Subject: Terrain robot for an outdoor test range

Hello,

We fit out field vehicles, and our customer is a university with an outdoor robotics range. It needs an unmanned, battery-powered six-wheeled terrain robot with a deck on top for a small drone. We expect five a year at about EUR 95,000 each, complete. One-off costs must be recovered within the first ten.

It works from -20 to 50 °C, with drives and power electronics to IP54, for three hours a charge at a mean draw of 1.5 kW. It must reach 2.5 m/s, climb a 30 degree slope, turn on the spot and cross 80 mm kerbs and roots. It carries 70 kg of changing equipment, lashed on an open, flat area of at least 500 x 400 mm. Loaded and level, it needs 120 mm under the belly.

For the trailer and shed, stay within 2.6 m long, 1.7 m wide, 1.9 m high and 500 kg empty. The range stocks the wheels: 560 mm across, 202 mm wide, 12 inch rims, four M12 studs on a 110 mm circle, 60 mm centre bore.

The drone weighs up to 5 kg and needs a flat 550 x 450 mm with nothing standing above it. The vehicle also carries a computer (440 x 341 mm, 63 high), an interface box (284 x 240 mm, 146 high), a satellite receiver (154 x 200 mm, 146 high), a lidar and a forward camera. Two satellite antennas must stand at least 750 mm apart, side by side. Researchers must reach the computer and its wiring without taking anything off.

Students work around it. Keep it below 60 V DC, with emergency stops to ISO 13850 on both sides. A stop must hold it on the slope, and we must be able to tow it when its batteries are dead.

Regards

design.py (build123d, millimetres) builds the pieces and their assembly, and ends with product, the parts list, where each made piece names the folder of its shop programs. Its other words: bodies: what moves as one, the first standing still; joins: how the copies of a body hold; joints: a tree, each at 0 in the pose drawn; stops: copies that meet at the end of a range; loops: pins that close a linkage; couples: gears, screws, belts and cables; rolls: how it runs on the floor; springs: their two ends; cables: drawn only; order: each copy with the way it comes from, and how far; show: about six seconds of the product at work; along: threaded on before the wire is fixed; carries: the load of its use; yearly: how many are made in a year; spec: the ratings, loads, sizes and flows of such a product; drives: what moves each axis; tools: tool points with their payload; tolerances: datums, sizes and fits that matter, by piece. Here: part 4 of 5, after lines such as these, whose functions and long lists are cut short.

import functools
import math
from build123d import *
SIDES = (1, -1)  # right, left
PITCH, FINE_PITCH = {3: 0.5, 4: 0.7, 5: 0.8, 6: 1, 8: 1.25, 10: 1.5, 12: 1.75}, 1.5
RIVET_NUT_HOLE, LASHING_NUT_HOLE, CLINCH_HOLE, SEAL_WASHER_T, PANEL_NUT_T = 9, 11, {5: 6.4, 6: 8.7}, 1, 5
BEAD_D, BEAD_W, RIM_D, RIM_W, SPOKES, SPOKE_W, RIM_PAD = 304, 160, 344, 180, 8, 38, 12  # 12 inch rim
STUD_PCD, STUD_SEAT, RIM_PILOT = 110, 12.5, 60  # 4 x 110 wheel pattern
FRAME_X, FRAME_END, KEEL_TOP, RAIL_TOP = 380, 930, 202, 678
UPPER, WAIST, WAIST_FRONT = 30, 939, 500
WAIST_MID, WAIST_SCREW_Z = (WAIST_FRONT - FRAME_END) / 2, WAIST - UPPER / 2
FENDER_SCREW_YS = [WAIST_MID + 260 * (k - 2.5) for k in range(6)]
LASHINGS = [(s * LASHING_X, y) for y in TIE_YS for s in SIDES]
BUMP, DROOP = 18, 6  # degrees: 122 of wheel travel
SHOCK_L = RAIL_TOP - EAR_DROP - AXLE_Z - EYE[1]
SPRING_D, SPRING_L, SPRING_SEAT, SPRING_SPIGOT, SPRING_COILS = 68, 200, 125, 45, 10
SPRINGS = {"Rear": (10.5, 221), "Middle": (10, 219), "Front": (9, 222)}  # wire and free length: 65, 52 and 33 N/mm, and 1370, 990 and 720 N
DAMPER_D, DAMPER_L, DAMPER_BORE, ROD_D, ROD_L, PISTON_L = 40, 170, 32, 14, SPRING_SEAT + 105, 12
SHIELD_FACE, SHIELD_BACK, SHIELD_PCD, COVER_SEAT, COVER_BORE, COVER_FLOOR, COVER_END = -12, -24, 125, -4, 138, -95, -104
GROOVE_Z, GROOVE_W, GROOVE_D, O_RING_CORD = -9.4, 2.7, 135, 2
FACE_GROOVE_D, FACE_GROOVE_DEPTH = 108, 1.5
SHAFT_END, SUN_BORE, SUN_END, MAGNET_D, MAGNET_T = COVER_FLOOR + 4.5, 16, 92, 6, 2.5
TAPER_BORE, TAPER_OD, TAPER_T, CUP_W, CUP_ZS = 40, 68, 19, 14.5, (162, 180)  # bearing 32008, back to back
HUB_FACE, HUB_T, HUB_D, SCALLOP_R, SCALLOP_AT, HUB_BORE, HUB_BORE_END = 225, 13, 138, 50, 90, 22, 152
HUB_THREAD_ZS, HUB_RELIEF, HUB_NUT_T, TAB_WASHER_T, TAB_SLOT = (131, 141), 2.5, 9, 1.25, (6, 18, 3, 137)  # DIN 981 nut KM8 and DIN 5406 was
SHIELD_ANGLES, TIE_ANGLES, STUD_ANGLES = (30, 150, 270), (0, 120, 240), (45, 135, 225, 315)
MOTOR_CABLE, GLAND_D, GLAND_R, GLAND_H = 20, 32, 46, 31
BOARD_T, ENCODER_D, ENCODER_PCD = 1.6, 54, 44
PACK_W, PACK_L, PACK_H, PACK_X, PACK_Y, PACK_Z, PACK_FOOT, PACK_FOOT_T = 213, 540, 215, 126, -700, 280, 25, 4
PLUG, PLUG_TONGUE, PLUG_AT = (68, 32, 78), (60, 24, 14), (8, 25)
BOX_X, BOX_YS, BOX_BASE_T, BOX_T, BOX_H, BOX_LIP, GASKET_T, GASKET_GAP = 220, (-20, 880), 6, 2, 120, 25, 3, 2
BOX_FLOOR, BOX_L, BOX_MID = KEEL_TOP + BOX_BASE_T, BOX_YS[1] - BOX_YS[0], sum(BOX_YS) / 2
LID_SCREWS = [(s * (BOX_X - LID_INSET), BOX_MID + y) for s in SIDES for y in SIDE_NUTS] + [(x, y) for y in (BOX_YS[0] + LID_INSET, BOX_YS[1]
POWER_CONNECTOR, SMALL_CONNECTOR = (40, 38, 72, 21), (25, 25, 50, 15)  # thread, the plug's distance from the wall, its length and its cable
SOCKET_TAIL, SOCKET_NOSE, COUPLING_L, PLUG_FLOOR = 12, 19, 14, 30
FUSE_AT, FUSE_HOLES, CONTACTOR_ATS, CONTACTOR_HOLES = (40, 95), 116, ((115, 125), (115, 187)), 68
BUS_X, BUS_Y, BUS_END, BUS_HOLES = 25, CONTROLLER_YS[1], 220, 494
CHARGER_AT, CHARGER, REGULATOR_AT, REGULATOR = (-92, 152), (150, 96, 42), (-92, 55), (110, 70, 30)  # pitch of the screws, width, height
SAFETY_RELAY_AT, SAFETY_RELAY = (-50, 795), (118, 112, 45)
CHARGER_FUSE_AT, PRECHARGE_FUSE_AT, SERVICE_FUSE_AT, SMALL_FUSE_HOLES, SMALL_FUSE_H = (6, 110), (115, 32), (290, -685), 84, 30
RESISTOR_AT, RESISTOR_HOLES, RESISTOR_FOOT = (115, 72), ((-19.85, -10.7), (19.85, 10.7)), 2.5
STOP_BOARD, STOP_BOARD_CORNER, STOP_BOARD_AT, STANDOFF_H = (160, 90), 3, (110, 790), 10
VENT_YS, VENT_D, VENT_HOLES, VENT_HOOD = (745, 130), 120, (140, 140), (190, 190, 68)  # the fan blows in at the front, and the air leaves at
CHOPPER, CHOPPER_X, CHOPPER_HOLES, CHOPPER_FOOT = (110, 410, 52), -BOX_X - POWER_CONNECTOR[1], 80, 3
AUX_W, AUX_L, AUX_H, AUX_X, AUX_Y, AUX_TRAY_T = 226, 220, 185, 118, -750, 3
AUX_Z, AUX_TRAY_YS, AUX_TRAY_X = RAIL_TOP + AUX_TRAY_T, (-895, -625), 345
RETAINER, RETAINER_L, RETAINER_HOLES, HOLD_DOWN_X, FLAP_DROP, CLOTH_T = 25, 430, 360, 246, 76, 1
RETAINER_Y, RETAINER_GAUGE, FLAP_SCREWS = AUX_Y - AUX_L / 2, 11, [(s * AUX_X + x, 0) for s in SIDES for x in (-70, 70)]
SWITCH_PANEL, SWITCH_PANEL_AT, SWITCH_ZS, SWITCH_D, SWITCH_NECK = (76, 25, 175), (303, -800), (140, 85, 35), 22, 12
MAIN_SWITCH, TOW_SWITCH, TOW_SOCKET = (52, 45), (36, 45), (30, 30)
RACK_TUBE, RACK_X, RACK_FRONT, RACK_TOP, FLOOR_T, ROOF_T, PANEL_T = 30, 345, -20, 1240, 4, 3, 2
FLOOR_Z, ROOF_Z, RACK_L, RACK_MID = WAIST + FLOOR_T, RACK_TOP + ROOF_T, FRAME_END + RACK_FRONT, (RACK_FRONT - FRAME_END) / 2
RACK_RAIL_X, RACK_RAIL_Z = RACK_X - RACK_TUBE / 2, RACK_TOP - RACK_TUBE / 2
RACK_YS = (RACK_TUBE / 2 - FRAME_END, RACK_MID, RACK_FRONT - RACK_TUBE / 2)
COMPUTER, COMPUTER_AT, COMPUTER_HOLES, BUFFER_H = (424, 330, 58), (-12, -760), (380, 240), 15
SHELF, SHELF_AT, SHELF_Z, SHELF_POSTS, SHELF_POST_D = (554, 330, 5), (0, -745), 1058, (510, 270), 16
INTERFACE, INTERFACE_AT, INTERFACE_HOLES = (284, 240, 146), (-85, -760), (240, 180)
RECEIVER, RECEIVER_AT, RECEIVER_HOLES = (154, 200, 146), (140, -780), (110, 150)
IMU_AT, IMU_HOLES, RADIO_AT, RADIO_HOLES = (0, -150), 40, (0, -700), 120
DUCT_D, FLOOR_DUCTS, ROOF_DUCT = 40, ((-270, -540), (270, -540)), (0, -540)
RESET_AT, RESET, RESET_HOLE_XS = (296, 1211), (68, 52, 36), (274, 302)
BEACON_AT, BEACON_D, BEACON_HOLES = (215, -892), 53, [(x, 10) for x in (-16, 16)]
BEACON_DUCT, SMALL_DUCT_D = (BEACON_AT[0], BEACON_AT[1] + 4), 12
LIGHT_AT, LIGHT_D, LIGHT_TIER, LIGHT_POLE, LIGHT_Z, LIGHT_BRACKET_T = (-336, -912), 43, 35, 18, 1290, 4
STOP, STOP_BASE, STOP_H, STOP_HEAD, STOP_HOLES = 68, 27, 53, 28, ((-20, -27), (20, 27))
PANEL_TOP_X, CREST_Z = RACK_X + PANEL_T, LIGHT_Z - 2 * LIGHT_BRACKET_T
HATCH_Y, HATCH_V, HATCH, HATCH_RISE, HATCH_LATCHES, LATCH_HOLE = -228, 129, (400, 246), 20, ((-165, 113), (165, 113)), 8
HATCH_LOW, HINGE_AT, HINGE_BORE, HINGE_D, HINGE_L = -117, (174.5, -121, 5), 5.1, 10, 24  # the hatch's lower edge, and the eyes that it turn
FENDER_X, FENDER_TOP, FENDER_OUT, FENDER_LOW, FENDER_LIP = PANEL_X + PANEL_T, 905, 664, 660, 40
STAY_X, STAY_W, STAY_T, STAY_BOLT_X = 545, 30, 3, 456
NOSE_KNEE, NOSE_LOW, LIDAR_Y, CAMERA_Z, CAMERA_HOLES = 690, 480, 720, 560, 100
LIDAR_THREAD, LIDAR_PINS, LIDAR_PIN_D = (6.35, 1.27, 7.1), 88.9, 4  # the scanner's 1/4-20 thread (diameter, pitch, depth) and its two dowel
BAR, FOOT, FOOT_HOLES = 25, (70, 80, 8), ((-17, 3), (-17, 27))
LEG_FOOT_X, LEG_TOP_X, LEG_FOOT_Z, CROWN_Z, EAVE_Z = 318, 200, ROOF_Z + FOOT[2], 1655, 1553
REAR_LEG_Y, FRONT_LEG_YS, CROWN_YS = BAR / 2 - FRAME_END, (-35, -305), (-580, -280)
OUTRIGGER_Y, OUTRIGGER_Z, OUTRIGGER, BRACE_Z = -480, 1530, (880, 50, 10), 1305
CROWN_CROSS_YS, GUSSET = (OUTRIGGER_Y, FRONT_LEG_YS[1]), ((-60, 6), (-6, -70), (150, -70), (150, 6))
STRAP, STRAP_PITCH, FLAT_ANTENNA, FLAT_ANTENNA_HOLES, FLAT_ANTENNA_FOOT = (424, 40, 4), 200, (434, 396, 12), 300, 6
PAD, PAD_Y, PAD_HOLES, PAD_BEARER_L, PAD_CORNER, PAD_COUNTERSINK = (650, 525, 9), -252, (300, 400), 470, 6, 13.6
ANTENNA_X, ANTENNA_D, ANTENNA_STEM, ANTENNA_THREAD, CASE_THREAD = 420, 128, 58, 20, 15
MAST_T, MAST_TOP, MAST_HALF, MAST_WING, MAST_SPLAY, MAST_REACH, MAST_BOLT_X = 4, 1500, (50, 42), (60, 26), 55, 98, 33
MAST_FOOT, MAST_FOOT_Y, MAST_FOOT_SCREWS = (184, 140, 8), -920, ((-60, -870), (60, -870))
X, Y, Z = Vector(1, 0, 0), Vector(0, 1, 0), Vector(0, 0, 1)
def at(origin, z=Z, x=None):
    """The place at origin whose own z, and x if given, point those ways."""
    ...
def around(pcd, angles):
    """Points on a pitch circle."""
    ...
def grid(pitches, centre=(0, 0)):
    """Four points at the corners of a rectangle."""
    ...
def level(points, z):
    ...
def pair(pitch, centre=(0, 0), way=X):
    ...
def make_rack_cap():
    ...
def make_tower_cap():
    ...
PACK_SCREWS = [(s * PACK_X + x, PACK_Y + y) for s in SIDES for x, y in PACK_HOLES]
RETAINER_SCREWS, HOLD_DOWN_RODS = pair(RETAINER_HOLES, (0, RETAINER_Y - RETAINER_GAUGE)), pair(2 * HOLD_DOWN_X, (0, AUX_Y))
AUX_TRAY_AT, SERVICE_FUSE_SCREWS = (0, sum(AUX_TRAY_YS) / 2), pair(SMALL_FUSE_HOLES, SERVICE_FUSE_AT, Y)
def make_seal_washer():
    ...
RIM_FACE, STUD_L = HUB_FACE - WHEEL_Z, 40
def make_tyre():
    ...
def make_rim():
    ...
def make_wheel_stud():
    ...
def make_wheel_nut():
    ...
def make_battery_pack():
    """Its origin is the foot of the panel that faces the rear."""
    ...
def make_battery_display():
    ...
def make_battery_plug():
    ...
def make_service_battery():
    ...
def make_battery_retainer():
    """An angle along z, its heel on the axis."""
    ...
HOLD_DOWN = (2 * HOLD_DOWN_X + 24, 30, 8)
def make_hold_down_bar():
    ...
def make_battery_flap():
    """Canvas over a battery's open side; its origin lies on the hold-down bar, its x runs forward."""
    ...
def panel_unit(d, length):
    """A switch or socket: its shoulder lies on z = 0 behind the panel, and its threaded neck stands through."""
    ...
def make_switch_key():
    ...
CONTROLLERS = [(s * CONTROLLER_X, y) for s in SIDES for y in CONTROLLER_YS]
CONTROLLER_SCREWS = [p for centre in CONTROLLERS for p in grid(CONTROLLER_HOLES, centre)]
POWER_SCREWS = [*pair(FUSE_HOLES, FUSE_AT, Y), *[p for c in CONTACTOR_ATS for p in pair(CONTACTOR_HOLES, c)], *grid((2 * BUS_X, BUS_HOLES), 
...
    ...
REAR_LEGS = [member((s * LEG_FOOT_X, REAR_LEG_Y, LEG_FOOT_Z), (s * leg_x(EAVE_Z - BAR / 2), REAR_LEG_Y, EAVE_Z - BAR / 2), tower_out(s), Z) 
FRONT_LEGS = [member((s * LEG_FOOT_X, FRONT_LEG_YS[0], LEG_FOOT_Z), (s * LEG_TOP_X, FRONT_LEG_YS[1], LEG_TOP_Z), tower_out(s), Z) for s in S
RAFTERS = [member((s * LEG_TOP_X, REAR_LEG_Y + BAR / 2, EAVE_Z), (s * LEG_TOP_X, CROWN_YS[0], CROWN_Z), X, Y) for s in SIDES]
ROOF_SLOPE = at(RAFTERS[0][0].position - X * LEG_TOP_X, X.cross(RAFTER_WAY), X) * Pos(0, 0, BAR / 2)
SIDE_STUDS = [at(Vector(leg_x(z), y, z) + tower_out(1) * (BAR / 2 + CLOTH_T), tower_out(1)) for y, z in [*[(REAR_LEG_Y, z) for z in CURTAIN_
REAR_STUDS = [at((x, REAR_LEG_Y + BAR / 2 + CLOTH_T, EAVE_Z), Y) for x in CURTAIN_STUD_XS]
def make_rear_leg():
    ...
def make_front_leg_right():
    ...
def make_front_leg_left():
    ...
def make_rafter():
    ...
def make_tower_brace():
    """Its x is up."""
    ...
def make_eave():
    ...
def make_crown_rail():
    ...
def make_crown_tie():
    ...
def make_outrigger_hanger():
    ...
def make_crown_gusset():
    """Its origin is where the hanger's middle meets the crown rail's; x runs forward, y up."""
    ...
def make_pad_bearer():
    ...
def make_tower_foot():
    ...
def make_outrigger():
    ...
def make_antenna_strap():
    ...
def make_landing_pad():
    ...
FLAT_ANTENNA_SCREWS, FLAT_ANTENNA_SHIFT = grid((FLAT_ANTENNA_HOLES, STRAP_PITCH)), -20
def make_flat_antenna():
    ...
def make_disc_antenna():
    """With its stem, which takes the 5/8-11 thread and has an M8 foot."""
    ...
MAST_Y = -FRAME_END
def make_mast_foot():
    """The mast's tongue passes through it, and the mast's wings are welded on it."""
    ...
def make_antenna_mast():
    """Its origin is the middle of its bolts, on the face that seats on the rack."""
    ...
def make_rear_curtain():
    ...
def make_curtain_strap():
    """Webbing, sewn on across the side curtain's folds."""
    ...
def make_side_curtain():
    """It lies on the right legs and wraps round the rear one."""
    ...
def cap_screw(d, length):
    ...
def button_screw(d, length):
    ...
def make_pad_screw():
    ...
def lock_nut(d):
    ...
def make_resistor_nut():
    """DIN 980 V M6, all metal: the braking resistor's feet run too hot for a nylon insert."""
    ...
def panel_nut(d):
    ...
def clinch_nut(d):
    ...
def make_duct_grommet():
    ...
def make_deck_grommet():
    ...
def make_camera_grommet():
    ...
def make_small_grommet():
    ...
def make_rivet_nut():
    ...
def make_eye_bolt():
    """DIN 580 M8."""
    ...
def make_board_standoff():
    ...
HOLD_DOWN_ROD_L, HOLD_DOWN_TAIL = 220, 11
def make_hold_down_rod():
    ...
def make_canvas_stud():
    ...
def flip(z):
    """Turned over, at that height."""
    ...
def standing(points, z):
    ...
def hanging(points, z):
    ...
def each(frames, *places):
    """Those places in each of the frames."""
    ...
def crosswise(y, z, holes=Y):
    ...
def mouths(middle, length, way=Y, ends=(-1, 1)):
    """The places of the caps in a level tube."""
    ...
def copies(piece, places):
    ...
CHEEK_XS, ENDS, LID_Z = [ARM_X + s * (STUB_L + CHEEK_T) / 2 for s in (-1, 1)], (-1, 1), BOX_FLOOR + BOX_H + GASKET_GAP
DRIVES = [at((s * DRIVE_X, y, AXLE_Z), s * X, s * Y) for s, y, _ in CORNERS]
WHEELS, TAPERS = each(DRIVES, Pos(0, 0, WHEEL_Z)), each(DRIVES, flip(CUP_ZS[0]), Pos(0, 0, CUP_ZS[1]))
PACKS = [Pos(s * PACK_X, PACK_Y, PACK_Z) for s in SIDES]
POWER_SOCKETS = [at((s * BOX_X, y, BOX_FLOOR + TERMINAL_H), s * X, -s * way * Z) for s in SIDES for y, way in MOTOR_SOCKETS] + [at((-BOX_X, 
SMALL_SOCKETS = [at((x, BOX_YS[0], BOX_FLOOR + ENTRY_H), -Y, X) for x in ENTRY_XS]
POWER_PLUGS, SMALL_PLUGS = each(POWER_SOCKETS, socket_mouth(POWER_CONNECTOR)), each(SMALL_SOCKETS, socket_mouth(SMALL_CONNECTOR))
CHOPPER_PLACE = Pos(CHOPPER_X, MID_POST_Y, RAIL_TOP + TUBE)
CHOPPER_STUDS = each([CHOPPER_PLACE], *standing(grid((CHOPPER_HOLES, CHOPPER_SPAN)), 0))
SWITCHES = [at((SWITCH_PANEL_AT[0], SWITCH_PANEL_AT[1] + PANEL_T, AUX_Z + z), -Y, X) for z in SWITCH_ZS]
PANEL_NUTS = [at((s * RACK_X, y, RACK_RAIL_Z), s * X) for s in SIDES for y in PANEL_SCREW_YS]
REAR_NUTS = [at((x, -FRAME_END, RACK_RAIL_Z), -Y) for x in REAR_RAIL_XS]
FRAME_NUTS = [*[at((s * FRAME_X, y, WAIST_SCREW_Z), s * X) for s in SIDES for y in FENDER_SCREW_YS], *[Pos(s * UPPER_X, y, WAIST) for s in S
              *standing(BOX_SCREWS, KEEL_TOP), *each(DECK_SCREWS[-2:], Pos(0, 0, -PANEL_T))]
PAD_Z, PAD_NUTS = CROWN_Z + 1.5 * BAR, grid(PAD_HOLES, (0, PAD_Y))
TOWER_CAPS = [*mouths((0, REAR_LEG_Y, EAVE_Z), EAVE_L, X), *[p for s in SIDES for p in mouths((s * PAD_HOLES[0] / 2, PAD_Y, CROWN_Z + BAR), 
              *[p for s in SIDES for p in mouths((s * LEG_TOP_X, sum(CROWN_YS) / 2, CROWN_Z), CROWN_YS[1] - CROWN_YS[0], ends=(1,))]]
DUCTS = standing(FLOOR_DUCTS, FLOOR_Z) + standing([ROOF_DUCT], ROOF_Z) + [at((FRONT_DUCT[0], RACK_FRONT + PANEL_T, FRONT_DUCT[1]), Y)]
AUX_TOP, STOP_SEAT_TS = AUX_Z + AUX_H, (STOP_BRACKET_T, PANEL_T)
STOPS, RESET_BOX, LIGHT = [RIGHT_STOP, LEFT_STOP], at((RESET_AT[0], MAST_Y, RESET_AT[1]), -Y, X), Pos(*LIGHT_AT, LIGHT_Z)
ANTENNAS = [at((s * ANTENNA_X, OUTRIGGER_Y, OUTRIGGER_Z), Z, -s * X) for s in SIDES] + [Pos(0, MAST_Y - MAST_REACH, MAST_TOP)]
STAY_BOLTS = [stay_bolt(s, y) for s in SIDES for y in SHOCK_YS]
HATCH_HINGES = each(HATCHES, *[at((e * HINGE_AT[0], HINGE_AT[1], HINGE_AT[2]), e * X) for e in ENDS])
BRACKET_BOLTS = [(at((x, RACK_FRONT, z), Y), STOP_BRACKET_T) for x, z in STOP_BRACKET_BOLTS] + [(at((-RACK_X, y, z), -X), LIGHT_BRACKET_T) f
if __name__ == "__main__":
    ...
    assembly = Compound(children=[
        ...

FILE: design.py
        *copies(make_seal_washer(), each(DRIVES, *hanging(around(SHIELD_PCD, TIE_ANGLES), COVER_END))),  # Cover seal washer
        *copies(cap_screw(5, 90), each(DRIVES, *hanging(around(SHIELD_PCD, TIE_ANGLES), COVER_END - SEAL_WASHER_T))),  # Cover screw, thread lock
        *copies(cap_screw(3, 6), each(DRIVES, *standing(around(ENCODER_PCD, SHIELD_ANGLES), COVER_FLOOR + BOARD_T))),  # Encoder screw, thread lock
        *copies(make_wheel_stud(), each(DRIVES, *standing(around(STUD_PCD, STUD_ANGLES), HUB_FACE - HUB_T))),  # Wheel stud
        *copies(make_rim(), WHEELS),  # Rim
        *copies(make_tyre(), WHEELS),  # Tyre
        *copies(make_wheel_nut(), each(DRIVES, *standing(around(STUD_PCD, STUD_ANGLES), HUB_FACE + RIM_PAD))),  # Wheel nut

        Pos(*BASE_AT, KEEL_TOP) * make_box_base(),  # Drive box base-1
        at((BOX_X, BOX_MID, BOX_FLOOR), -Y, X) * make_box_side_right(),  # Drive box right side-1
        at((-BOX_X, BOX_MID, BOX_FLOOR), Y, -X) * make_box_side_left(),  # Drive box left side-1
        at((0, BOX_YS[0], BOX_FLOOR), -X, -Y) * make_box_rear(),  # Drive box rear-1
        crosswise(BOX_YS[1], BOX_FLOOR) * make_box_front(),  # Drive box front-1
        Pos(0, BOX_MID, LID_Z - GASKET_GAP) * make_box_gasket(),  # Drive box gasket-1
        Pos(0, BOX_MID, LID_Z) * make_box_lid(),  # Drive box lid-1
        *copies(clinch_nut(5), standing(LID_SCREWS, BOX_FLOOR + BOX_H)),  # Lid nut
        *copies(make_seal_washer(), standing(LID_SCREWS, LID_Z + BOX_T)),  # Lid seal washer
        *copies(button_screw(5, 8), standing(LID_SCREWS, LID_Z + BOX_T + SEAL_WASHER_T)),  # Lid screw, thread lock
        *copies(button_screw(6, 20), standing(BOX_SCREWS, BOX_FLOOR)),  # Drive box screw, thread lock
        Pos(*VENTS[0], LID_Z + BOX_T) * make_box_fan(),  # Filter fan-1
        Pos(*VENTS[1], LID_Z + BOX_T) * make_box_vent(),  # Exhaust vent-1
        *copies(button_screw(5, 12), hanging(VENT_SCREWS, LID_Z)),  # Vent screw, nylon patch
        *copies(wall_socket(POWER_CONNECTOR), POWER_SOCKETS[:6]),  # Power socket
        POWER_SOCKETS[6] * wall_socket(POWER_CONNECTOR),  # Chopper socket-1
        *copies(wall_socket(SMALL_CONNECTOR), SMALL_SOCKETS[1:5]),  # Battery socket
        *copies(wall_socket(SMALL_CONNECTOR), SMALL_SOCKETS[:1] + SMALL_SOCKETS[5:]),  # Harness socket
        *copies(panel_nut(POWER_CONNECTOR[0]), each(POWER_SOCKETS, flip(-BOX_T))),  # Power socket nut
        *copies(panel_nut(SMALL_CONNECTOR[0]), each(SMALL_SOCKETS, flip(-BOX_T))),  # Small socket nut
        *copies(cable_plug(POWER_CONNECTOR), POWER_PLUGS[:6]),  # Power plug
        POWER_PLUGS[6] * cable_plug(POWER_CONNECTOR),  # Chopper plug-1
        *copies(cable_plug(SMALL_CONNECTOR), SMALL_PLUGS[1:5]),  # Battery plug
        *copies(cable_plug(SMALL_CONNECTOR), SMALL_PLUGS[:1] + SMALL_PLUGS[5:]),  # Harness plug
        *copies(make_motor_controller(), [at((x, y, BOX_FLOOR), Z, x * X) for x, y in CONTROLLERS]),  # Motor controller
        Pos(*FUSE_AT, BOX_FLOOR) * make_main_fuse(),  # Main fuse-1
        Pos(*CHARGER_FUSE_AT, BOX_FLOOR) * make_small_fuse(),  # Charger fuse-1
        at((*PRECHARGE_FUSE_AT, BOX_FLOOR), Z, -Y) * make_small_fuse(),  # Precharge fuse-1
        Pos(*RESISTOR_AT, BOX_FLOOR) * make_precharge_resistor(),  # Precharge resistor-1
        *copies(cap_screw(3, 8), standing(RESISTOR_SCREWS, BOX_FLOOR + RESISTOR_FOOT)),  # Resistor screw, thread lock
        *copies(make_contactor(), standing(CONTACTOR_ATS, BOX_FLOOR)),  # Contactor
        Pos(BUS_X, BUS_Y, BOX_FLOOR) * make_fuse_bar(),  # Fuse bar-1
        Pos(-BUS_X, BUS_Y, BOX_FLOOR) * make_bus_bar(),  # Bus bar-1
        Pos(*CHARGER_AT, BOX_FLOOR) * make_converter(),  # Converter-1
        Pos(*REGULATOR_AT, BOX_FLOOR) * make_regulator(),  # Regulator-1
        Pos(*SAFETY_RELAY_AT, BOX_FLOOR) * make_safety_relay(),  # Safety relay-1
        *copies(cap_screw(5, 10), standing(CONTROLLER_SCREWS + POWER_SCREWS, BOX_FLOOR + UNIT_FOOT)),  # Base screw, thread lock
        *copies(cap_screw(5, 10), standing(RELAY_SCREWS, BOX_FLOOR + UNIT_FOOT)),  # Relay screw, nylon patch
        *copies(make_board_standoff(), standing(STANDOFFS, BOX_FLOOR)),  # Board standoff, thread lock
        Pos(*STOP_BOARD_AT, BOX_FLOOR + STANDOFF_H) * make_stop_board(),  # Stop board-1
        *copies(cap_screw(3, 6), standing(STANDOFFS, BOX_FLOOR + STANDOFF_H + BOARD_T)),  # Board screw, thread lock
        CHOPPER_PLACE * make_braking_resistor(),  # Braking resistor-1
        *copies(make_resistor_nut(), each(CHOPPER_STUDS, Pos(0, 0, CHOPPER_FOOT))),  # Resistor nut

        *copies(make_battery_pack(), PACKS),  # Battery pack
        *copies(make_battery_display(), PACKS),  # Pack display
        *copies(make_battery_plug(), each(PACKS, Pos(*PLUG_AT, PACK_H))),  # Service plug
        *copies(button_screw(6, 12), standing(PACK_SCREWS, PACK_Z + PACK_FOOT_T)),  # Pack screw, thread lock
        *copies(make_service_battery(), [Pos(s * AUX_X, AUX_Y, AUX_Z) for s in SIDES]),  # Service battery
        at((0, RETAINER_Y, AUX_Z), -X, -Y) * make_battery_retainer(),  # Battery retainer-1
        *copies(button_screw(6, 12), standing(RETAINER_SCREWS, AUX_Z + 3)),  # Retainer screw, thread lock
        Pos(*SERVICE_FUSE_AT, AUX_Z) * make_small_fuse(),  # Service fuse-1
        *copies(button_screw(5, 12), standing(SERVICE_FUSE_SCREWS, AUX_Z + UNIT_FOOT)),  # Fuse screw, thread lock
        SWITCHES[0] * panel_unit(*MAIN_SWITCH),  # Main switch-1
        SWITCHES[0] * make_switch_key(),  # Main switch key-1
        SWITCHES[1] * panel_unit(*TOW_SWITCH),  # Tow switch-1
        SWITCHES[1] * make_switch_key(),  # Tow switch key-1
        SWITCHES[2] * panel_unit(*TOW_SOCKET),  # Tow socket-1
        *copies(panel_nut(SWITCH_D), each(SWITCHES, Pos(0, 0, PANEL_T))),  # Switch nut
        Pos(0, AUX_Y, AUX_TOP) * make_hold_down_bar(),  # Hold-down bar-1
        *copies(make_battery_flap(), [Pos(s * AUX_X, 0) * crosswise(AUX_Y, AUX_TOP + HOLD_DOWN[2]) for s in SIDES]),  # Battery flap
        *copies(button_screw(5, 8), each([Pos(0, AUX_Y, AUX_TOP)], *standing(FLAP_SCREWS, HOLD_DOWN[2] + CLOTH_T))),  # Flap screw, thread lock
        *copies(make_hold_down_rod(), standing(HOLD_DOWN_RODS, RAIL_TOP - HOLD_DOWN_TAIL + HOLD_DOWN_ROD_L)),  # Hold-down rod
        *copies(lock_nut(6), standing(HOLD_DOWN_RODS, AUX_TOP + HOLD_DOWN[2]) + hanging(HOLD_DOWN_RODS, RAIL_TOP)),  # Hold-down nut

        Pos(*RACK_AT, WAIST) * make_rack_floor(),  # Rack floor-1
        *copies(make_rack_sill(), [crosswise(y, WAIST - RACK_TUBE / 2) for y in RACK_YS]),  # Rack sill
        *copies(make_rack_upright(), [Pos(s * RACK_RAIL_X, y, FLOOR_Z + UPRIGHT_L / 2) for s in SIDES for y in RACK_YS]),  # Rack upright
        *copies(make_rack_side_rail(), [at((s * RACK_RAIL_X, RACK_MID, RACK_RAIL_Z), Y, s * X) for s in SIDES]),  # Rack side rail
        *copies(make_rack_cap(), [p for s in SIDES for p in mouths((s * RACK_RAIL_X, RACK_MID, RACK_RAIL_Z), RACK_L)]),  # Rack cap
        *copies(make_rack_cross_rail(), [crosswise(y, RACK_RAIL_Z) for y in RACK_YS[1:]]),  # Rack cross rail
        crosswise(RACK_YS[0], RACK_RAIL_Z, -Y) * make_rack_rear_rail(),  # Rack rear rail-1
        Pos(*RACK_AT, RACK_TOP) * make_rack_roof(),  # Rack roof-1
        at((0, RACK_FRONT + PANEL_T, FRONT_AT[1]), -Y, X) * make_rack_front(),  # Rack front-1
        *copies(make_rivet_nut(), PANEL_NUTS + REAR_NUTS + standing(PAD_NUTS, PAD_Z)),  # Rivet nut
        *copies(make_duct_grommet(), DUCTS),  # Duct grommet
        *copies(button_screw(6, 20), standing(FLOOR_SCREWS, FLOOR_Z)),  # Rack screw, thread lock
        *copies(make_rubber_mount(), standing(COMPUTER_FEET, FLOOR_Z)),  # Rubber mount
        Pos(*COMPUTER_AT, FLOOR_Z + BUFFER_H) * make_computer(),  # Computer-1
        *copies(make_shelf_post(), standing(SHELF_FEET, FLOOR_Z)),  # Shelf post
        Pos(*SHELF_AT, SHELF_Z - SHELF[2]) * make_instrument_shelf(),  # Instrument shelf-1
        *copies(button_screw(6, 10), hanging(COMPUTER_FEET, WAIST)),  # Mount screw, thread lock
        *copies(button_screw(6, 16), hanging(SHELF_FEET, WAIST) + standing(SHELF_FEET, SHELF_Z)),  # Post screw, thread lock
        Pos(*INTERFACE_AT, SHELF_Z) * make_interface_case(),  # Interface case-1
        Pos(*INTERFACE_AT, SHELF_Z) * make_interface_panel(),  # Interface panel-1
        Pos(*RECEIVER_AT, SHELF_Z) * make_receiver(),  # Navigation receiver-1
        Pos(*IMU_AT, FLOOR_Z) * make_inertial_unit(),  # Inertial unit-1
        Pos(*RADIO_AT, ROOF_Z) * make_radio(),  # Radio-1
        Pos(*BEACON_AT, ROOF_Z) * make_beacon_base(),  # Beacon base-1
        Pos(*BEACON_AT, ROOF_Z) * make_beacon_lens(),  # Beacon lens-1
        *copies(button_screw(5, 12), hanging(UNIT_SCREWS, SHELF_Z - SHELF[2]) + hanging(IMU_SCREWS, WAIST) + hanging(ROOF_SCREWS[:2], RACK_TOP)),  # Unit screw, nylon patch
        *copies(button_screw(5, 16), hanging(ROOF_SCREWS[2:], RACK_TOP)),  # Beacon screw, nylon patch
        RESET_BOX * make_reset_box(),  # Reset box-1
        RESET_BOX * Pos(-10, -6, RESET[2]) * make_reset_button(),  # Reset button-1
        *copies(cap_screw(6, 20), each([RESET_BOX], *standing(RESET_HOLES, 4))),  # Reset box screw, nylon patch

        *copies(make_tower_foot(), FEET),  # Tower foot
        *copies(make_rear_leg(), [leg[0] for leg in REAR_LEGS]),  # Rear leg
        FRONT_LEGS[0][0] * make_front_leg_right(),  # Right front leg-1
        FRONT_LEGS[1][0] * make_front_leg_left(),  # Left front leg-1
        crosswise(REAR_LEG_Y, EAVE_Z) * make_eave(),  # Eave-1
        *copies(make_rafter(), [rafter[0] for rafter in RAFTERS]),  # Rafter
        *copies(make_crown_rail(), [at((s * LEG_TOP_X, sum(CROWN_YS) / 2, CROWN_Z), Y, X) for s in SIDES]),  # Crown rail
        *copies(make_crown_tie(), [crosswise(y, CROWN_Z) for y in CROWN_CROSS_YS]),  # Crown tie
        crosswise(front_leg_y(BRACE_Z), BRACE_Z, Z) * make_tower_brace(),  # Tower brace-1
        *copies(make_outrigger_hanger(), [Pos(s * LEG_TOP_X, OUTRIGGER_Y, (OUTRIGGER_Z + LEG_TOP_Z) / 2) for s in SIDES]),  # Outrigger hanger
        *copies(make_crown_gusset(), [at((s * (LEG_TOP_X + (BAR + PANEL_T) / 2), OUTRIGGER_Y, CROWN_Z), X, Y) for s in SIDES]),  # Crown gusset
        Pos(0, OUTRIGGER_Y, OUTRIGGER_Z - OUTRIGGER[2]) * make_outrigger(),  # Outrigger-1
        *copies(make_antenna_strap(), each([ROOF_SLOPE], *standing(pair(STRAP_PITCH, way=Y), 0))),  # Antenna strap
        *copies(make_pad_bearer(), [at((s * PAD_HOLES[0] / 2, PAD_Y, CROWN_Z + BAR), Y, Z) for s in SIDES]),  # Pad bearer
        *copies(make_tower_cap(), TOWER_CAPS),  # Tower cap
        *copies(button_screw(6, 12), hanging(FOOT_SCREWS, RACK_TOP)),  # Tower screw, thread lock
        ROOF_SLOPE * Pos(0, 0, STRAP[2]) * make_flat_antenna(),  # Flat antenna-1
        *copies(button_screw(5, 16), each([ROOF_SLOPE], *hanging(FLAT_ANTENNA_SCREWS, 0))),  # Flat antenna screw, nylon patch
        Pos(0, PAD_Y, PAD_Z) * make_landing_pad(),  # Landing pad-1
        *copies(make_pad_screw(), standing(PAD_NUTS, PAD_Z + PAD[2])),  # Pad screw, thread lock
        Pos(0, MAST_FOOT_Y, ROOF_Z) * make_mast_foot(),  # Mast foot-1
        Pos(0, MAST_Y, RACK_RAIL_Z) * make_antenna_mast(),  # Antenna mast-1
        *copies(button_screw(6, 20), each(REAR_NUTS[:2], Pos(0, 0, MAST_T))),  # Mast screw, thread lock
        *copies(make_disc_antenna(), ANTENNAS),  # Disc antenna
        *copies(cap_screw(8, 20), [antenna * flip(-t) for antenna, t in zip(ANTENNAS, (OUTRIGGER[2], OUTRIGGER[2], MAST_T))]),  # Antenna screw, nylon patch
        Pos() * make_rear_curtain(),  # Rear curtain-1
        Pos() * make_side_curtain(),  # Side curtain-1
        Pos() * make_curtain_strap(),  # Curtain strap-1
        *copies(make_canvas_stud(), REAR_STUDS + SIDE_STUDS),  # Canvas stud

        Pos() * make_side_panel_right(),  # Right side panel-1
        Pos() * make_side_panel_left(),  # Left side panel-1
        *copies(button_screw(6, 20), [nut * Pos(0, 0, PANEL_T + LIGHT_BRACKET_T * (k == 3)) for k, nut in enumerate(PANEL_NUTS)]),  # Panel screw, thread lock
        *copies(make_hatch(), HATCHES),  # Hatch
        *copies(make_hatch_latch(), each(HATCHES, *standing(HATCH_LATCHES, PANEL_T))),  # Hatch latch
        *copies(make_hatch_catch(), each(HATCHES, *hanging(HATCH_LATCHES, -PANEL_T))),  # Hatch catch
        *copies(make_hatch_eye(), each(HATCH_HINGES, *[Pos(0, 0, s * (HINGE_L + 1) / 2) for s in SIDES])),  # Hatch eye
        *copies(make_hatch_pin(), HATCH_HINGES),  # Hatch pin
        Pos() * make_stop_bracket(),  # Stop bracket-1
        at((-PANEL_TOP_X - LIGHT_BRACKET_T, LIGHT_AT[1], LIGHT_Z), -Y, X) * make_light_bracket(),  # Light bracket-1
        *copies(button_screw(5, 16), [place * Pos(0, 0, PANEL_T + t) for place, t in BRACKET_BOLTS]),  # Bracket screw
        *copies(lock_nut(5), [place * flip(0) for place, _ in BRACKET_BOLTS]),  # Bracket nut
        *copies(make_small_grommet(), [stop * flip(-t) for stop, t in zip(STOPS, STOP_SEAT_TS)] + hanging([BEACON_DUCT], RACK_TOP)),  # Small grommet
        *copies(make_stop_base(), STOPS),  # Stop button base
        *copies(make_stop_lid(), STOPS),  # Stop button lid
        *copies(make_stop_collar(), STOPS),  # Stop button switch
        *copies(make_stop_head(), STOPS),  # Stop button head
        *copies(cap_screw(4, 16), [stop * place for stop, t in zip(STOPS, STOP_SEAT_TS) for place in hanging(STOP_HOLES, -t)]),  # Stop button screw, nylon patch
        LIGHT * make_stack_light_base(),  # Stack light base-1
        LIGHT * Pos(0, 0, LIGHT_POLE) * make_stack_light_tier(),  # Green light-1
        LIGHT * Pos(0, 0, LIGHT_POLE + LIGHT_TIER) * make_stack_light_tier(),  # White light-1
        LIGHT * Pos(0, 0, LIGHT_POLE + 2 * LIGHT_TIER) * make_stack_light_tier(),  # Red light-1
        LIGHT * flip(-LIGHT_BRACKET_T) * button_screw(6, 16),  # Stack light screw, nylon patch-1
        Pos() * make_fender_right(),  # Right fender-1
        Pos() * make_fender_left(),  # Left fender-1
        *copies(make_wheel_hoods(), [at((0, 0, 0), Z, s * X) for s in SIDES]),  # Wheel hoods
        *copies(button_screw(6, 20), [at((s * FENDER_X, y, WAIST_SCREW_Z), s * X) for s in SIDES for y in FENDER_SCREW_YS]),  # Fender screw, thread lock
        *copies(button_screw(6, 16), STAY_BOLTS),  # Stay screw
        *copies(lock_nut(6), each(STAY_BOLTS, flip(-PANEL_T - STAY_T))),  # Stay nut
        Pos() * make_nose(),  # Nose panel-1
        DECK_DUCT * make_deck_grommet(),  # Deck grommet-1
        CAMERA * flip(-PANEL_T) * make_camera_grommet(),  # Camera grommet-1
        *copies(button_screw(6, 20), DECK_SCREWS),  # Nose screw, thread lock
        *copies(make_eye_bolt(), [at(p, Z, Y) for p in level(LASHINGS, DECK_Z)]),  # Lashing eye bolt, thread lock
        Pos() * make_lidar_perch(),  # Lidar perch-1
        *copies(button_screw(5, 12), each(PERCH_BOLTS, Pos(0, 0, PANEL_T))),  # Perch screw
        *copies(lock_nut(5), each(PERCH_BOLTS, flip(-PANEL_T))),  # Perch nut
        Pos(0, LIDAR_Y, DECK_Z) * make_lidar(),  # Lidar scanner-1
        LIDAR_PIN * make_lidar_pin(),  # Lidar pin-1
        Pos(0, LIDAR_Y) * flip(WAIST) * make_lidar_screw(),  # Lidar screw, thread lock-1
        CAMERA * make_camera(),  # Camera-1
        *copies(cap_screw(5, 10), each([CAMERA], *hanging(pair(CAMERA_HOLES), -PANEL_T))),  # Camera screw, thread lock
    ])


# ---------------------------------------------------------------- the product

STEEL, SHEET_ALLOY, BAR_ALLOY, TUBE_ALLOY = "mild steel S235", "aluminium 5052-H32", "aluminium 6061-T6", "aluminium 6063-T6"
FRAME_STEEL = "structural steel S355"
CHARCOAL, RUST, GREY, TAN, OLIVE = "#2c3236 paint", "#5a4c44 paint", "#7b8386 paint", "#b8a684 paint", "#9b9d84 paint"
BLACK, WHITE, RED = "#1c1e20 plastic", "#f0f0ec plastic", "#c4262a plastic"
LOCKED, PATCHED = ", thread lock", ", nylon patch"  # screws into plastic cases take the patch


def made(material, finish, *names):
    return {name: {"folder": name.lower().replace(" ", "_").replace("-", "_"), "material": material, "finish": finish} for name in names}


def standard(*rows):
    return {name: {"bought": row[0], **({"finish": "zinc steel"} if row[0].startswith("ISO") else {})} for row in rows for name in row[1:]}


def unit(bought, material, finish, grams, *threads):
    return {"bought": bought, "material": material, "finish": finish, "grams": grams, **({"threads": list(threads)} if threads else {})}


def thread(male, d, z0, z1, pitch=None, place=(0, 0)):
    return {"male": male, "d": d, "pitch": pitch or PITCH[d], "from": [*place, z0], "to": [*place, z1]}


def nuts(d, depth, points=((0, 0),)):
    """Tapped holes in a unit's underside."""
    return [thread(False, d, 0, depth, place=p) for p in points]


def no(name, *numbers):
    return [f"{name}-{k}" for k in numbers or (1,)]


def first(name, count):
    return no(name, *range(1, count + 1))


def nth(k, **kinds):
    """The k-th set of copies, from 0; each kind has so many to a set."""
    return [copy for name, count in kinds.items() for copy in no(name.replace("_", " "), *range(k * count + 1, (k + 1) * count + 1))]


def joined(how, these, those):
    return [[a, b, how] for a in these for b in those]


def paired(how, these, those):
    return [[a, b, how] for a, b in zip(these, those, strict=True)]


def put(these, way=Z, travel=400):
    return {"put": these, "from": [round(v, 4) for v in Vector(way).normalized()], "travel": travel}


def along(these, *moves):
    return {"put": these, "path": [list(move) for move in moves]}


def capped(name, low, high, way=Y):
    """The caps of those numbers go into the tubes' two ends in turn."""
    return [put(no(name, *range(low + k, high + 1, 2)), way * e, 400) for k, e in enumerate(ENDS)]


def aside(name, *steps):
    return {"group": name, "steps": list(steps)}


def xyz(place, *point):
    return [round(v, 2) for v in (place * Pos(*point)).position]


def cable(d, finish, *points, body="chassis"):
    """Each point is (x, y, z) on that body, or (another body, (x, y, z))."""
    stops = [p if isinstance(p[0], str) else (body, p) for p in points]
    line = [Vector(*p) for _, p in stops]
    legs = [(b - a).normalized() for a, b in zip(line, line[1:])]
    ways = [(a + b).normalized() for a, b in zip(legs[:1] + legs, legs + legs[-1:])]
    return {"d": d, "finish": finish, "through": [[on, [round(v, 1) for v in p], [round(v, 3) for v in way]] for (on, _), p, way in zip(stops, line, ways)]}


def laid(d, finish, *points, body="chassis"):
    """A cable that runs straight from point to point, and takes each corner on a radius of 3.3 diameters."""
    stops = [p if isinstance(p[0], str) else (body, p) for p in points]
    line, r = [Vector(*p) for _, p in stops], 3.3 * d
    legs = [(b - a).normalized() for a, b in zip(line, line[1:])]
    through = [(stops[0][0], line[0], legs[0])]
    for (on, _), corner, a, b in zip(stops[1:], line[1:], legs, legs[1:]):
        turn, inward = math.radians(a.get_angle(b)), a.cross(b).cross(a).normalized()
        centre, steps = corner + (inward - a * math.tan(turn / 2)) * r, math.ceil(turn / 0.55)
        for angle in [turn * k / steps for k in range(steps + 1)]:
            through.append((on, centre + (a * math.sin(angle) - inward * math.cos(angle)) * r, a * math.cos(angle) + inward * math.sin(angle)))
    through.append((stops[-1][0], line[-1], legs[-1]))
    return {"d": d, "finish": finish, "through": [[on, [round(v, 2) for v in p], [round(v, 3) for v in way]] for on, p, way in through]}


DAMPER = f"coil-over damper {SHOCK_L:g} x 10 eyes, 60 stroke, 40 body, with long bump rubber of 70 Shore A and eye sleeves"
STATOR = "frameless BLDC motor stator 115 x 36, 48 V, 2.3 kW, 4000 rpm, 5.6 N m, with thermistor"
REDUCER = "two-stage planetary reducer 40:1, 146 x 62, 370 N m peak, hollow splined output ISO 14 6 x 28 x 34"
BRAKE = "spring-applied holding brake 8 N m, 24 V 25 W, 103 across, with keyed hub 19"
BALL_BEARING = "sealed deep groove ball bearing 6004-2RS C3, 20 x 42 x 12"
TAPER = "taper roller bearing 32008, 40 x 68 x 19"
WHEEL = "12 x 7 alloy wheel, 4 x 110, with 22 x 8-12 tubeless tyre"
ISOLATOR = "battery isolator switch 32 V 100 A, removable key, auxiliary contact, IP67"
KEY_SWITCH = "key changeover switch 1-0-2, three poles, 24 V 20 A, IP65"
PACK = "LiFePO4 battery pack 51.2 V 50 Ah, 150 A, with BMS, CAN, thermistor, precharge, display and heaters that run on the charger"
INTERFACE_BOX = "vehicle interface box 24 V: fused outlets, CAN and Ethernet, stop-loop terminals"
STOP_STATION = "emergency stop station 68 x 68 x 53, two NC contacts, twist release"
STACK_LIGHT = "LED stack light 43, three tiers, 24 V 3 W"
BEACON = "LED beacon 53, red, 24 V 2 W"
RESET_STATION = "push-button station, one NO contact, 24 V"
LASHING = "weld-on lashing ring 60 x 8 with clip, 1 t"
RUBBER = "black rubber"


def connector_pair(name, connector, contacts, socket_grams, plug_grams):
    d, mouth = connector[0], socket_mouth(connector)
    nose = {"male": True, "d": d, "pitch": FINE_PITCH, "from": xyz(mouth), "to": xyz(mouth, 0, 0, -COUPLING_L - 3)}
    return {f"{name} socket": unit(f"keyed angled panel socket M{d}, {contacts}, IP67", "aluminium", "nickel", socket_grams, thread(True, d, 0, -SOCKET_TAIL, FINE_PITCH), nose),
            f"{name} plug": unit(f"keyed cable plug M{d}, {contacts}, IP67", "aluminium", "nickel", plug_grams, thread(False, d, -COUPLING_L, 0, FINE_PITCH))}


PIECES = {
    **made(FRAME_STEEL, CHARCOAL, "Frame rail", "Frame post", "Pivot post", "Cross tube", "Pivot tie", "Frame strut", "Bearer tube", "Shock beam", "Shock ear", "Pivot cheek", "Twin pivot cheek", "Pivot stub", "Bumper horn"),
    **made(STEEL, CHARCOAL, "Fender stay", "Bumper", "Bumper cap", "Skid plate", "Belly pan", "Splash plate", "Pack tray", "Pack hook", "Battery shelf", "Shelf hook", "Switch panel", "Upper post", "Waist rail", "Waist tie"),
    **made(STEEL, RUST, "Arm plate", "Arm top web", "Arm bottom web", "Arm end plate", "Hub flange", "Hub tube", "Pivot tube"),
    **made("stainless steel 303", "stainless steel", "Pivot pin"),
    **made("alloy steel 42CrMo4", "zinc steel", "Hub shaft"),
    **made("stainless steel 303", "stainless steel", "Rotor shaft"),
    **made("spring steel", "#565e64 paint", *[f"{axle} coil spring" for axle in SPRINGS]),
    **made(BAR_ALLOY, "black anodised aluminium", "Motor housing", "End shield", "Brake cover", "Bearing carrier"),
    **made("FR4", "#1f6b3a plastic", "Encoder board", "Stop board"),
    **made(SHEET_ALLOY, "aluminium", "Drive box base", "Drive box right side", "Drive box left side", "Drive box rear", "Drive box front", "Drive box lid", "Hold-down bar", "Instrument shelf"),
    **made("foam", RUBBER, "Drive box gasket"),
    **made(TUBE_ALLOY, "aluminium", "Battery retainer"),
    **made(BAR_ALLOY, "aluminium", "Shelf post"),
    **made(SHEET_ALLOY, GREY, "Rack floor", "Rack roof", "Rack front", "Tower foot", "Outrigger", "Antenna strap", "Antenna mast", "Stop bracket", "Light bracket"),
    **made(TUBE_ALLOY, GREY, "Rack sill", "Rack upright", "Rack side rail", "Rack cross rail", "Rack rear rail", "Rear leg", "Right front leg", "Left front leg", "Eave", "Rafter", "Crown rail", "Crown tie", "Tower brace",
           "Outrigger hanger", "Pad bearer", "Hatch eye"),
    **made("plywood", "#eceae4 paint", "Landing pad"),
    **made("fabric", "#8b8d90 fabric", "Battery flap"), **made("fabric", "#5d4f45 fabric", "Rear curtain"), **made("fabric", "#535a57 fabric", "Side curtain"),
    **made("fabric", "#272d30 fabric", "Curtain strap"),
    **made(SHEET_ALLOY, OLIVE, "Right side panel", "Left side panel"), **made(SHEET_ALLOY, "#76838b paint", "Hatch"),
    **made(SHEET_ALLOY, TAN, "Right fender", "Left fender", "Wheel hoods", "Nose panel", "Lidar perch"),
    **made(STEEL, CHARCOAL, "Rail cap", "Beam cap", "Waist cap"), **made(SHEET_ALLOY, GREY, "Rack cap", "Tower cap", "Crown gusset"),
    **made(STEEL, CHARCOAL, "Tray rib", "Ring pad"), **made(SHEET_ALLOY, GREY, "Mast foot"),

    **standard(("ISO4762 M16x180", "Pivot bolt"), ("ISO4762 M10x70", "Lower shock bolt"), ("ISO4762 M10x50", "Upper shock bolt"), ("ISO4762 M8x20", "Drive screw" + LOCKED, "Antenna screw" + PATCHED),
               ("ISO4762 M6x90", "Reducer screw" + LOCKED), ("ISO4762 M6x20", "Reset box screw" + PATCHED), ("ISO4762 M5x90", "Cover screw" + LOCKED), ("ISO4762 M5x60", "Brake screw" + LOCKED),
               ("ISO4762 M5x20", "Shield screw" + LOCKED), ("ISO4762 M5x10", "Base screw" + LOCKED, "Camera screw" + LOCKED, "Relay screw" + PATCHED), ("ISO4762 M4x16", "Stop button screw" + PATCHED),
               ("ISO4762 M3x8", "Resistor screw" + LOCKED), ("ISO4762 M3x6", "Encoder screw" + LOCKED, "Board screw" + LOCKED),
               ("ISO7380 M6x20", *[f"{name} screw{LOCKED}" for name in ("Mast", "Panel", "Drive box", "Rack", "Fender", "Nose")]),
               ("ISO7380 M6x16", "Post screw" + LOCKED, "Stay screw", "Stack light screw" + PATCHED), ("ISO7380 M6x12", *[f"{name} screw{LOCKED}" for name in ("Pack", "Retainer", "Tower")]),
               ("ISO7380 M6x10", "Mount screw" + LOCKED), ("ISO7380 M5x16", "Bracket screw", "Beacon screw" + PATCHED, "Flat antenna screw" + PATCHED),
               ("ISO7380 M5x12", "Unit screw" + PATCHED, "Vent screw" + PATCHED, "Fuse screw" + LOCKED, "Perch screw"),
               ("ISO7380 M5x8", *[f"{name} screw{LOCKED}" for name in ("Flap", "Lid")]), ("ISO10642 M6x25", "Pad screw" + LOCKED),
               ("ISO7040 M16", "Pivot nut"), ("ISO7040 M10", "Lower shock nut", "Upper shock nut"), ("ISO7040 M6", "Hold-down nut", "Stay nut", "Clip nut"), ("ISO7040 M5", "Bracket nut", "Perch nut"),
               ("ISO7089 M16", "Pivot washer"), ("CLINCH M6", "Tray nut"), ("CLINCH M5", "Lid nut", "Fuse nut"), (f"ROD M6x{HOLD_DOWN_ROD_L}", "Hold-down rod"),
               (f"ORING {GROOVE_D}x{O_RING_CORD}", "Cover O-ring"), (f"ORING {FACE_GROOVE_D}x{O_RING_CORD}", "Reducer O-ring")),
    "Encoder magnet": unit(f"diametrically magnetised disc magnet {MAGNET_D} x {MAGNET_T}, N35SH", "neodymium", "nickel", 0.5),
    **{f"{name} seal washer": unit("bonded seal washer M5, 9 x 1, steel and nbr", "steel", "zinc steel", 0.3) for name in ("Cover", "Lid")},
    **{f"{name} stud": unit("weld stud M6 x 12", "steel", "steel", 2.7, thread(True, 6, 12, 0)) for name in ("Clip", "Resistor")},
    "Resistor nut": unit("all-metal prevailing-torque lock nut DIN 980 V M6, class 8", "steel", "zinc steel", 2.5, thread(False, 6, 0, 6)),
    "Cable clip": unit("cushioned P-clip 20, 15 wide", "stainless steel", "stainless steel", 15),
    "Rail plug": unit("ribbed plug for square tube 50 x 50 x 1.5", "LDPE", BLACK, 13),
    "Lashing nut": unit("countersunk blind rivet nut M8, sheet 1.5-3, steel, as set", "steel", "zinc steel", 4, thread(False, 8, -4, -12)),
    "Lashing eye bolt" + LOCKED: unit("eye bolt DIN580 M8, 140 kg, steel C15E, zinc-plated", "steel", "zinc steel", 47, thread(True, 8, -13, 0)),
    "Tow ring": unit(LASHING, "steel", "zinc steel", 74), "Tow ring clip": unit(LASHING, "steel", CHARCOAL, 60),
    "Pivot bush": unit("flanged composite bush 30 x 34 x 26, flange 42", "steel", "bronze", 46),
    "Damper body": unit(DAMPER, "steel", "#1e2022 paint", 620, thread(True, DAMPER_D, SHOCK_L - 23, SHOCK_L - 80, 1.5)),
    "Damper rod": unit(DAMPER, "steel", "chrome", 630), "Bump rubber": unit(DAMPER, "rubber", RUBBER, 37),
    "Lower eye sleeve": unit(DAMPER, "steel", "zinc steel", 75), "Upper eye sleeve": unit(DAMPER, "steel", "zinc steel", 24),
    "Preload collar": unit("spring collar M40 x 1.5 for 48 springs", "aluminium", "aluminium", 52, thread(False, DAMPER_D, SPRING_SEAT + SPRING_L - 4, SPRING_SEAT + SPRING_L + 8, 1.5)),
    "Lock collar": unit("lock ring M40 x 1.5 for spring collars", "aluminium", "aluminium", 20, thread(False, DAMPER_D, SPRING_SEAT + SPRING_L + 8, SPRING_SEAT + SPRING_L + 14, 1.5)),
    "Motor stator": unit(STATOR, "steel", "steel", 940), "Stator windings": unit(STATOR, "copper", "copper", 330),
    "Motor rotor": unit("frameless BLDC motor rotor 86 x 40, bore 72, 10 poles", "steel", "steel", 505),
    "Rotor bearing inner ring": unit(BALL_BEARING, "steel", "steel", 37), "Rotor bearing outer ring": unit(BALL_BEARING, "steel", "steel", 32),
    "Wave washer": unit("wave spring washer 35 x 41 x 0.4, 100 N at 1 mm", "spring steel", "blackened steel", 1.2),
    "Brake key": unit("parallel key DIN6885 A 6 x 6 x 14, steel C45", "steel", "steel", 3.6), "Sun key": unit("parallel key DIN6885 A 5 x 5 x 16, steel C45", "steel", "steel", 2.9),
    "Brake body": unit(BRAKE, "steel", "zinc steel", 1700), "Brake disc": unit(BRAKE, "steel", "steel", 200),
    "Motor gland": unit("brass EMC cable gland M32 x 1.5, cable 14 to 21 mm, IP68", "brass", "nickel", 105, thread(True, GLAND_D, 0, -8, FINE_PITCH)),
    **connector_pair("Power", POWER_CONNECTOR, "3 poles 75 A and 14 signal poles", 210, 220), **connector_pair("Battery", SMALL_CONNECTOR, "one pole 200 A", 80, 70),
    **connector_pair("Harness", SMALL_CONNECTOR, "4 poles 30 A and 12 signal poles", 60, 55), **connector_pair("Chopper", POWER_CONNECTOR, "2 poles 120 A and 5 signal poles", 210, 220),
    **{f"{name} nut": unit(f"panel lock nut M{d} x 1.5, brass", "brass", "nickel", grams, thread(False, d, 0, PANEL_NUT_T, FINE_PITCH))
       for name, d, grams in (("Power socket", POWER_CONNECTOR[0], 24), ("Small socket", SMALL_CONNECTOR[0], 12), ("Switch", SWITCH_D, 10))},
    "Reducer case": unit(REDUCER, "steel", "blackened steel", 2500), "Reducer sun": unit(REDUCER, "steel", "steel", 55), "Reducer output": unit(REDUCER, "steel", "steel", 1700),
    "Hub bearing cup": unit(TAPER, "steel", "steel", 89), "Hub bearing cone": unit(TAPER, "steel", "steel", 181),
    "Hub seal": unit("rotary shaft seal 50 x 72 x 8, type AS, nbr", "rubber", RUBBER, 37),
    "Hub nut": unit("bearing lock nut KM8, M40 x 1.5, 58 x 9", "steel", "steel", 85, thread(False, TAPER_BORE, 0, HUB_NUT_T, FINE_PITCH)),
    "Hub tab washer": unit("tab washer MB8, DIN 5406", "steel", "steel", 9),
    "Wheel stud": unit("knurled wheel stud M12 x 40, class 10.9", "steel", "zinc steel", 45, thread(True, 12, STUD_L, HUB_T)),
    "Wheel nut": unit("serrated flange nut M12, class 8, zinc plated, DIN 6923", "steel", "zinc steel", 21, thread(False, 12, 0, 12)),
    "Rim": unit(WHEEL, "aluminium", "aluminium", 3300), "Tyre": unit(WHEEL, "rubber", "#25282b rubber", 5500),
    "Motor controller": unit("brushless servo controller 48 V, 62 A rated, 100 A peak, supply limit 45 A, CAN, RS-422 encoder input, 24 V outputs", "aluminium", "#26282b paint", 700),
    "Main fuse": unit("ANL fuse 325 A 80 V in its holder", "PA6", BLACK, 250),
    "Charger fuse": unit("MIDI fuse 20 A 70 V in its holder", "PA6", BLACK, 70), "Service fuse": unit("MIDI fuse 40 A 58 V in its holder", "PA6", BLACK, 70),
    "Precharge resistor": unit("aluminium-housed resistor 100 ohm 50 W", "aluminium", "aluminium", 30), "Precharge fuse": unit("blade fuse 2 A 80 V in its holder", "PA6", BLACK, 50),
    "Contactor": unit("sealed DC contactor 350 A with mirror contact, coil 24 V 2 W with suppressor", "PA6", BLACK, 430),
    "Bus bar": unit("insulated bus bar 350 A, five M8 studs", "PA6", BLACK, 700),
    "Fuse bar": unit("insulated bus bar 350 A with seven bolt-down fuses 80 V: six of 60 A, one of 100 A", "PA6", BLACK, 900),
    "Regulator": unit("DC-DC regulator 18-32 V to 24 V, 20 A", "aluminium", "aluminium", 430),

    "Safety relay": unit("two-channel safety relay 24 V, PL e, monitored reset, feedback loop, force-guided 4 NO + 1 NC, 5 A DC-13", "PC", "#e2b818 plastic", 380),
    "Braking resistor": unit("braking resistor 0.6 ohm with chopper at 58 V, 5.6 kW for 20 s, 1.5 kW lasting, thermal switch, IP65", "aluminium", "aluminium", 4200),
    "Filter fan": unit("roof filter fan 24 V 12 W, 120 m3/h, with rain hood, IP55", "ASA", "#565e64 plastic", 620, *nuts(5, CASE_THREAD, grid(VENT_HOLES))),
    "Exhaust vent": unit("roof exhaust vent with filter mat and rain hood, IP55", "ASA", "#565e64 plastic", 330, *nuts(5, CASE_THREAD, grid(VENT_HOLES))),
    **{name: unit(bought, "PA6", BLACK, grams, thread(True, SWITCH_D, SWITCH_NECK, 0, FINE_PITCH))
       for name, bought, grams in (("Main switch", ISOLATOR, 160), ("Tow switch", KEY_SWITCH, 80), ("Tow socket", "panel socket 24 V 16 A, with cap", 35))},
    "Main switch key": unit(ISOLATOR, "PA6", BLACK, 5), "Tow switch key": unit(KEY_SWITCH, "PA6", BLACK, 5),
    "Converter": unit("isolated DC-DC charger 48 V to 27.6 V, 500 W, remote on", "aluminium", "aluminium", 900),
    "Board standoff" + LOCKED: unit("hex standoff M3 x 10, male-female, brass", "brass", "nickel", 2, thread(True, 3, 0, -6), thread(False, 3, STANDOFF_H, STANDOFF_H - 7)),
    "Battery pack": unit(PACK, "steel", "#8d9498 paint", 24000), "Pack display": unit(PACK, "PC", BLACK, 20),
    "Service plug": unit("battery service disconnect plug with 150 A fuse", "PA6", "#b5402f plastic", 240),
    "Service battery": unit("LiFePO4 battery 12.8 V 80 Ah with BMS, thermistor and rope handle", "ABS", "#4b5254 plastic", 9000),
    **{name: unit("blind rivet nut M6, reduced head, sheet 0.5-3, steel", "steel", "zinc steel", 3.4, thread(False, 6, -8, -14.5)) for name in ("Frame nut", "Rivet nut")},
    **{f"{name} grommet": unit(f"push-in cable grommet for a {d} hole, EPDM", "rubber", RUBBER, grams) for name, d, grams in (("Duct", DUCT_D, 5), ("Deck", DECK_DUCT_D, 1.3), ("Camera", DECK_DUCT_D, 0.8), ("Small", SMALL_DUCT_D, 0.5))},
    "Rubber mount": unit("rubber mount 20 x 15, M6 male-female, EPDM", "rubber", RUBBER, 14, thread(False, 6, 0, 8), thread(True, 6, BUFFER_H, BUFFER_H + 9)),
    "Computer": unit("rugged fanless computer 24 V 200 W", "aluminium", "#1f2428 paint", 8500, *nuts(6, 12, grid(COMPUTER_HOLES))),
    "Interface case": unit(INTERFACE_BOX, "aluminium", "#a9b0b6 paint", 3800, *nuts(5, 10, grid(INTERFACE_HOLES))), "Interface panel": unit(INTERFACE_BOX, "aluminium", "#33658f paint", 700),
    "Navigation receiver": unit("three-antenna satellite navigation receiver 24 V 15 W", "aluminium", "#d4d7de paint", 2400, *nuts(5, 10, grid(RECEIVER_HOLES))),
    "Inertial unit": unit("inertial measurement unit 24 V 1 W", "aluminium", "#26282b paint", 70, *nuts(5, 10, pair(IMU_HOLES))),
    "Radio": unit("data radio with remote stop 24 V 12 W, outside antenna", "aluminium", "#26282b paint", 700, *nuts(5, 10, pair(RADIO_HOLES))),
    "Beacon base": unit(BEACON, "ABS", "#a9b0b6 plastic", 50, *nuts(5, CASE_THREAD, BEACON_HOLES)), "Beacon lens": unit(BEACON, "PC", RED, 35),
    "Reset box": unit(RESET_STATION, "ASA", "#bdb8a8 plastic", 80), "Reset button": unit(RESET_STATION, "PC", "#7c2830 plastic", 10),
    "Flat antenna": unit("flat panel data antenna 434 x 396", "ASA", WHITE, 2200, *nuts(5, CASE_THREAD, FLAT_ANTENNA_SCREWS)),
    "Disc antenna": unit("satellite survey antenna 128 on a 5/8-11 stem", "ASA", WHITE, 380, *nuts(8, ANTENNA_THREAD)),
    "Canvas stud": unit("self-tapping canvas screw stud 4.2 x 13", "stainless steel", "stainless steel", 4, thread(True, 4.2, 0, -13, -1.4)),
    "Stop button base": unit(STOP_STATION, "PC", "#3a3d40 plastic", 50, *nuts(4, CASE_THREAD, STOP_HOLES)), "Stop button lid": unit(STOP_STATION, "PC", "#e2b818 plastic", 45),
    "Stop button switch": unit(STOP_STATION, "PA6", BLACK, 45), "Stop button head": unit(STOP_STATION, "PC", RED, 14),
    "Stack light base": unit(STACK_LIGHT, "ASA", "#565e64 plastic", 60, *nuts(6, CASE_THREAD)),
    "Green light": unit(STACK_LIGHT, "PC", "#4fc255 plastic", 30), "White light": unit(STACK_LIGHT, "PC", "#c9cbc8 plastic", 30), "Red light": unit(STACK_LIGHT, "PC", RED, 30),
    "Lidar scanner": unit("16-beam lidar scanner 24 V 8 W", "aluminium", "#8d9498 paint", 830, thread(False, LIDAR_THREAD[0], 0, LIDAR_THREAD[2], LIDAR_THREAD[1])),
    "Lidar screw" + LOCKED: unit("button head screw 1/4-20 x 5/16", "steel", "zinc steel", 3, thread(True, LIDAR_THREAD[0], 0, -7.9, LIDAR_THREAD[1])),
    "Lidar pin": unit("headed pin 4 x 7, knurled under the head", "stainless steel", "stainless steel", 1),
    "Hatch latch": unit("self-ejecting quarter-turn latch with wing, stud 5, sheet 2", "steel", "zinc steel", 16),
    "Hatch catch": unit("press-in spring catch for a quarter-turn stud 5, sheet 2", "steel", "zinc steel", 4.5),
    "Hatch pin": unit("hinge pin 5 x 48, knurled at one end", "stainless steel", "stainless steel", 7.4),
    "Camera": unit("stereo camera 24 V 4 W", "aluminium", "#26282b paint", 230, *nuts(5, 10, pair(CAMERA_HOLES))),
}
PIECES["Hub shaft"]["threads"] = [thread(True, TAPER_BORE, *HUB_THREAD_ZS, FINE_PITCH)]

WHEEL_NAMES = [f"{side} {axle}" for side in ("right", "left") for axle in ("rear", "middle", "front")]
ARM_LIFTS = (-DROOP, BUMP)
bodies, joins, joints, stops, loops, couples, springs, drives, order = {"chassis": []}, [], [], [], [], [], [], [], []

# Lower frame: MIG welded in a jig, then powder coated
keel = nth(0, Cross_tube=1, Pivot_tie=2, Bearer_tube=2)
for k, s in enumerate(SIDES):
    rails, end_posts, posts, uppers, struts = nth(k, Frame_rail=2), nth(k, Frame_post=2), nth(k, Pivot_post=2), nth(k, Upper_post=4), nth(k, Frame_strut=3)
    cheeks, twins, stubs = nth(k, Pivot_cheek=2), nth(k, Twin_pivot_cheek=2), nth(k, Pivot_stub=2)
    joins += joined("weld", rails[:1], keel + first("Belly pan", 2) + cheeks[:1] + twins[:1] + nth(k, Rail_cap=2)) + joined("weld", rails, end_posts + posts) + joined("press", rails[1:], nth(k, Rail_plug=1))
    joins += joined("weld", rails[1:], no("Cross tube", 2) + no("Bearer tube", 3) + first("Shock beam", 3) + uppers + struts + no("Battery shelf") + no("Rail cap", 5 + k))
    joins += joined("weld", nth(k, Waist_rail=1), uppers + first("Waist tie", 3)) + paired("weld", posts, [cheeks[0], twins[0]]) + joined("weld", stubs[:1], cheeks) + joined("weld", stubs[1:], twins)
    joins += paired("weld", end_posts, no("Bumper horn", k + 1, k + 3)) + paired("weld", first("Shock beam", 3), nth(k, Fender_stay=3)) + paired("weld", (posts + posts[1:]) * 2, struts + nth(k, Clip_stud=3))
    joins += joined("weld", nth(k, Splash_plate=1), posts[:1] + rails[1:]) + joined("weld", nth(k, Bumper=1), nth(k, Bumper_horn=2, Bumper_cap=2, Skid_plate=1))
joins += paired("weld", first("Skid plate", 2), no("Cross tube") + no("Bearer tube", 2)) + joined("weld", no("Bumper"), first("Ring pad", 2)) + paired("weld", first("Ring pad", 2), first("Tow ring clip", 2))
joins += paired("weld", no("Shock beam", 2, 3, 2, 3), first("Resistor stud", 4)) + joined("weld", no("Battery shelf"), nth(0, Shock_beam=1, Shelf_hook=2, Switch_panel=1))
joins += paired("crimp", no("Waist tie", 1, 1, 2, 2, 3, 3), first("Lashing nut", 6))
joins += paired("crimp", no("Waist rail", *[1] * 6, *[2] * 6, *[1] * 5, *[2] * 5) + no("Bearer tube", 1, 2, 1, 2, 3, 3), first("Frame nut", len(FRAME_NUTS)))
for tubes, kind in ((first("Shock beam", 3), "Beam_cap"), (first("Waist rail", 2), "Waist_cap"), (first("Rack side rail", 2), "Rack_cap"), (no("Eave") + first("Pad bearer", 2), "Tower_cap")):
    joins += [join for k, name in enumerate(tubes) for join in joined("weld", [name], nth(k, **{kind: 2}))]
joins += paired("weld", first("Crown rail", 2), no("Tower cap", 7, 8))
joins += joined("weld", no("Pack tray") + no("Tray rib"), no("Cross tube") + no("Pivot tie")) + joined("weld", no("Pack tray"), no("Tray rib") + no("Pack hook"))
joins += joined("press", no("Pack tray"), first("Tray nut", 4)) + joined("press", no("Battery shelf"), no("Tray nut", 5, 6) + first("Fuse nut", 2))
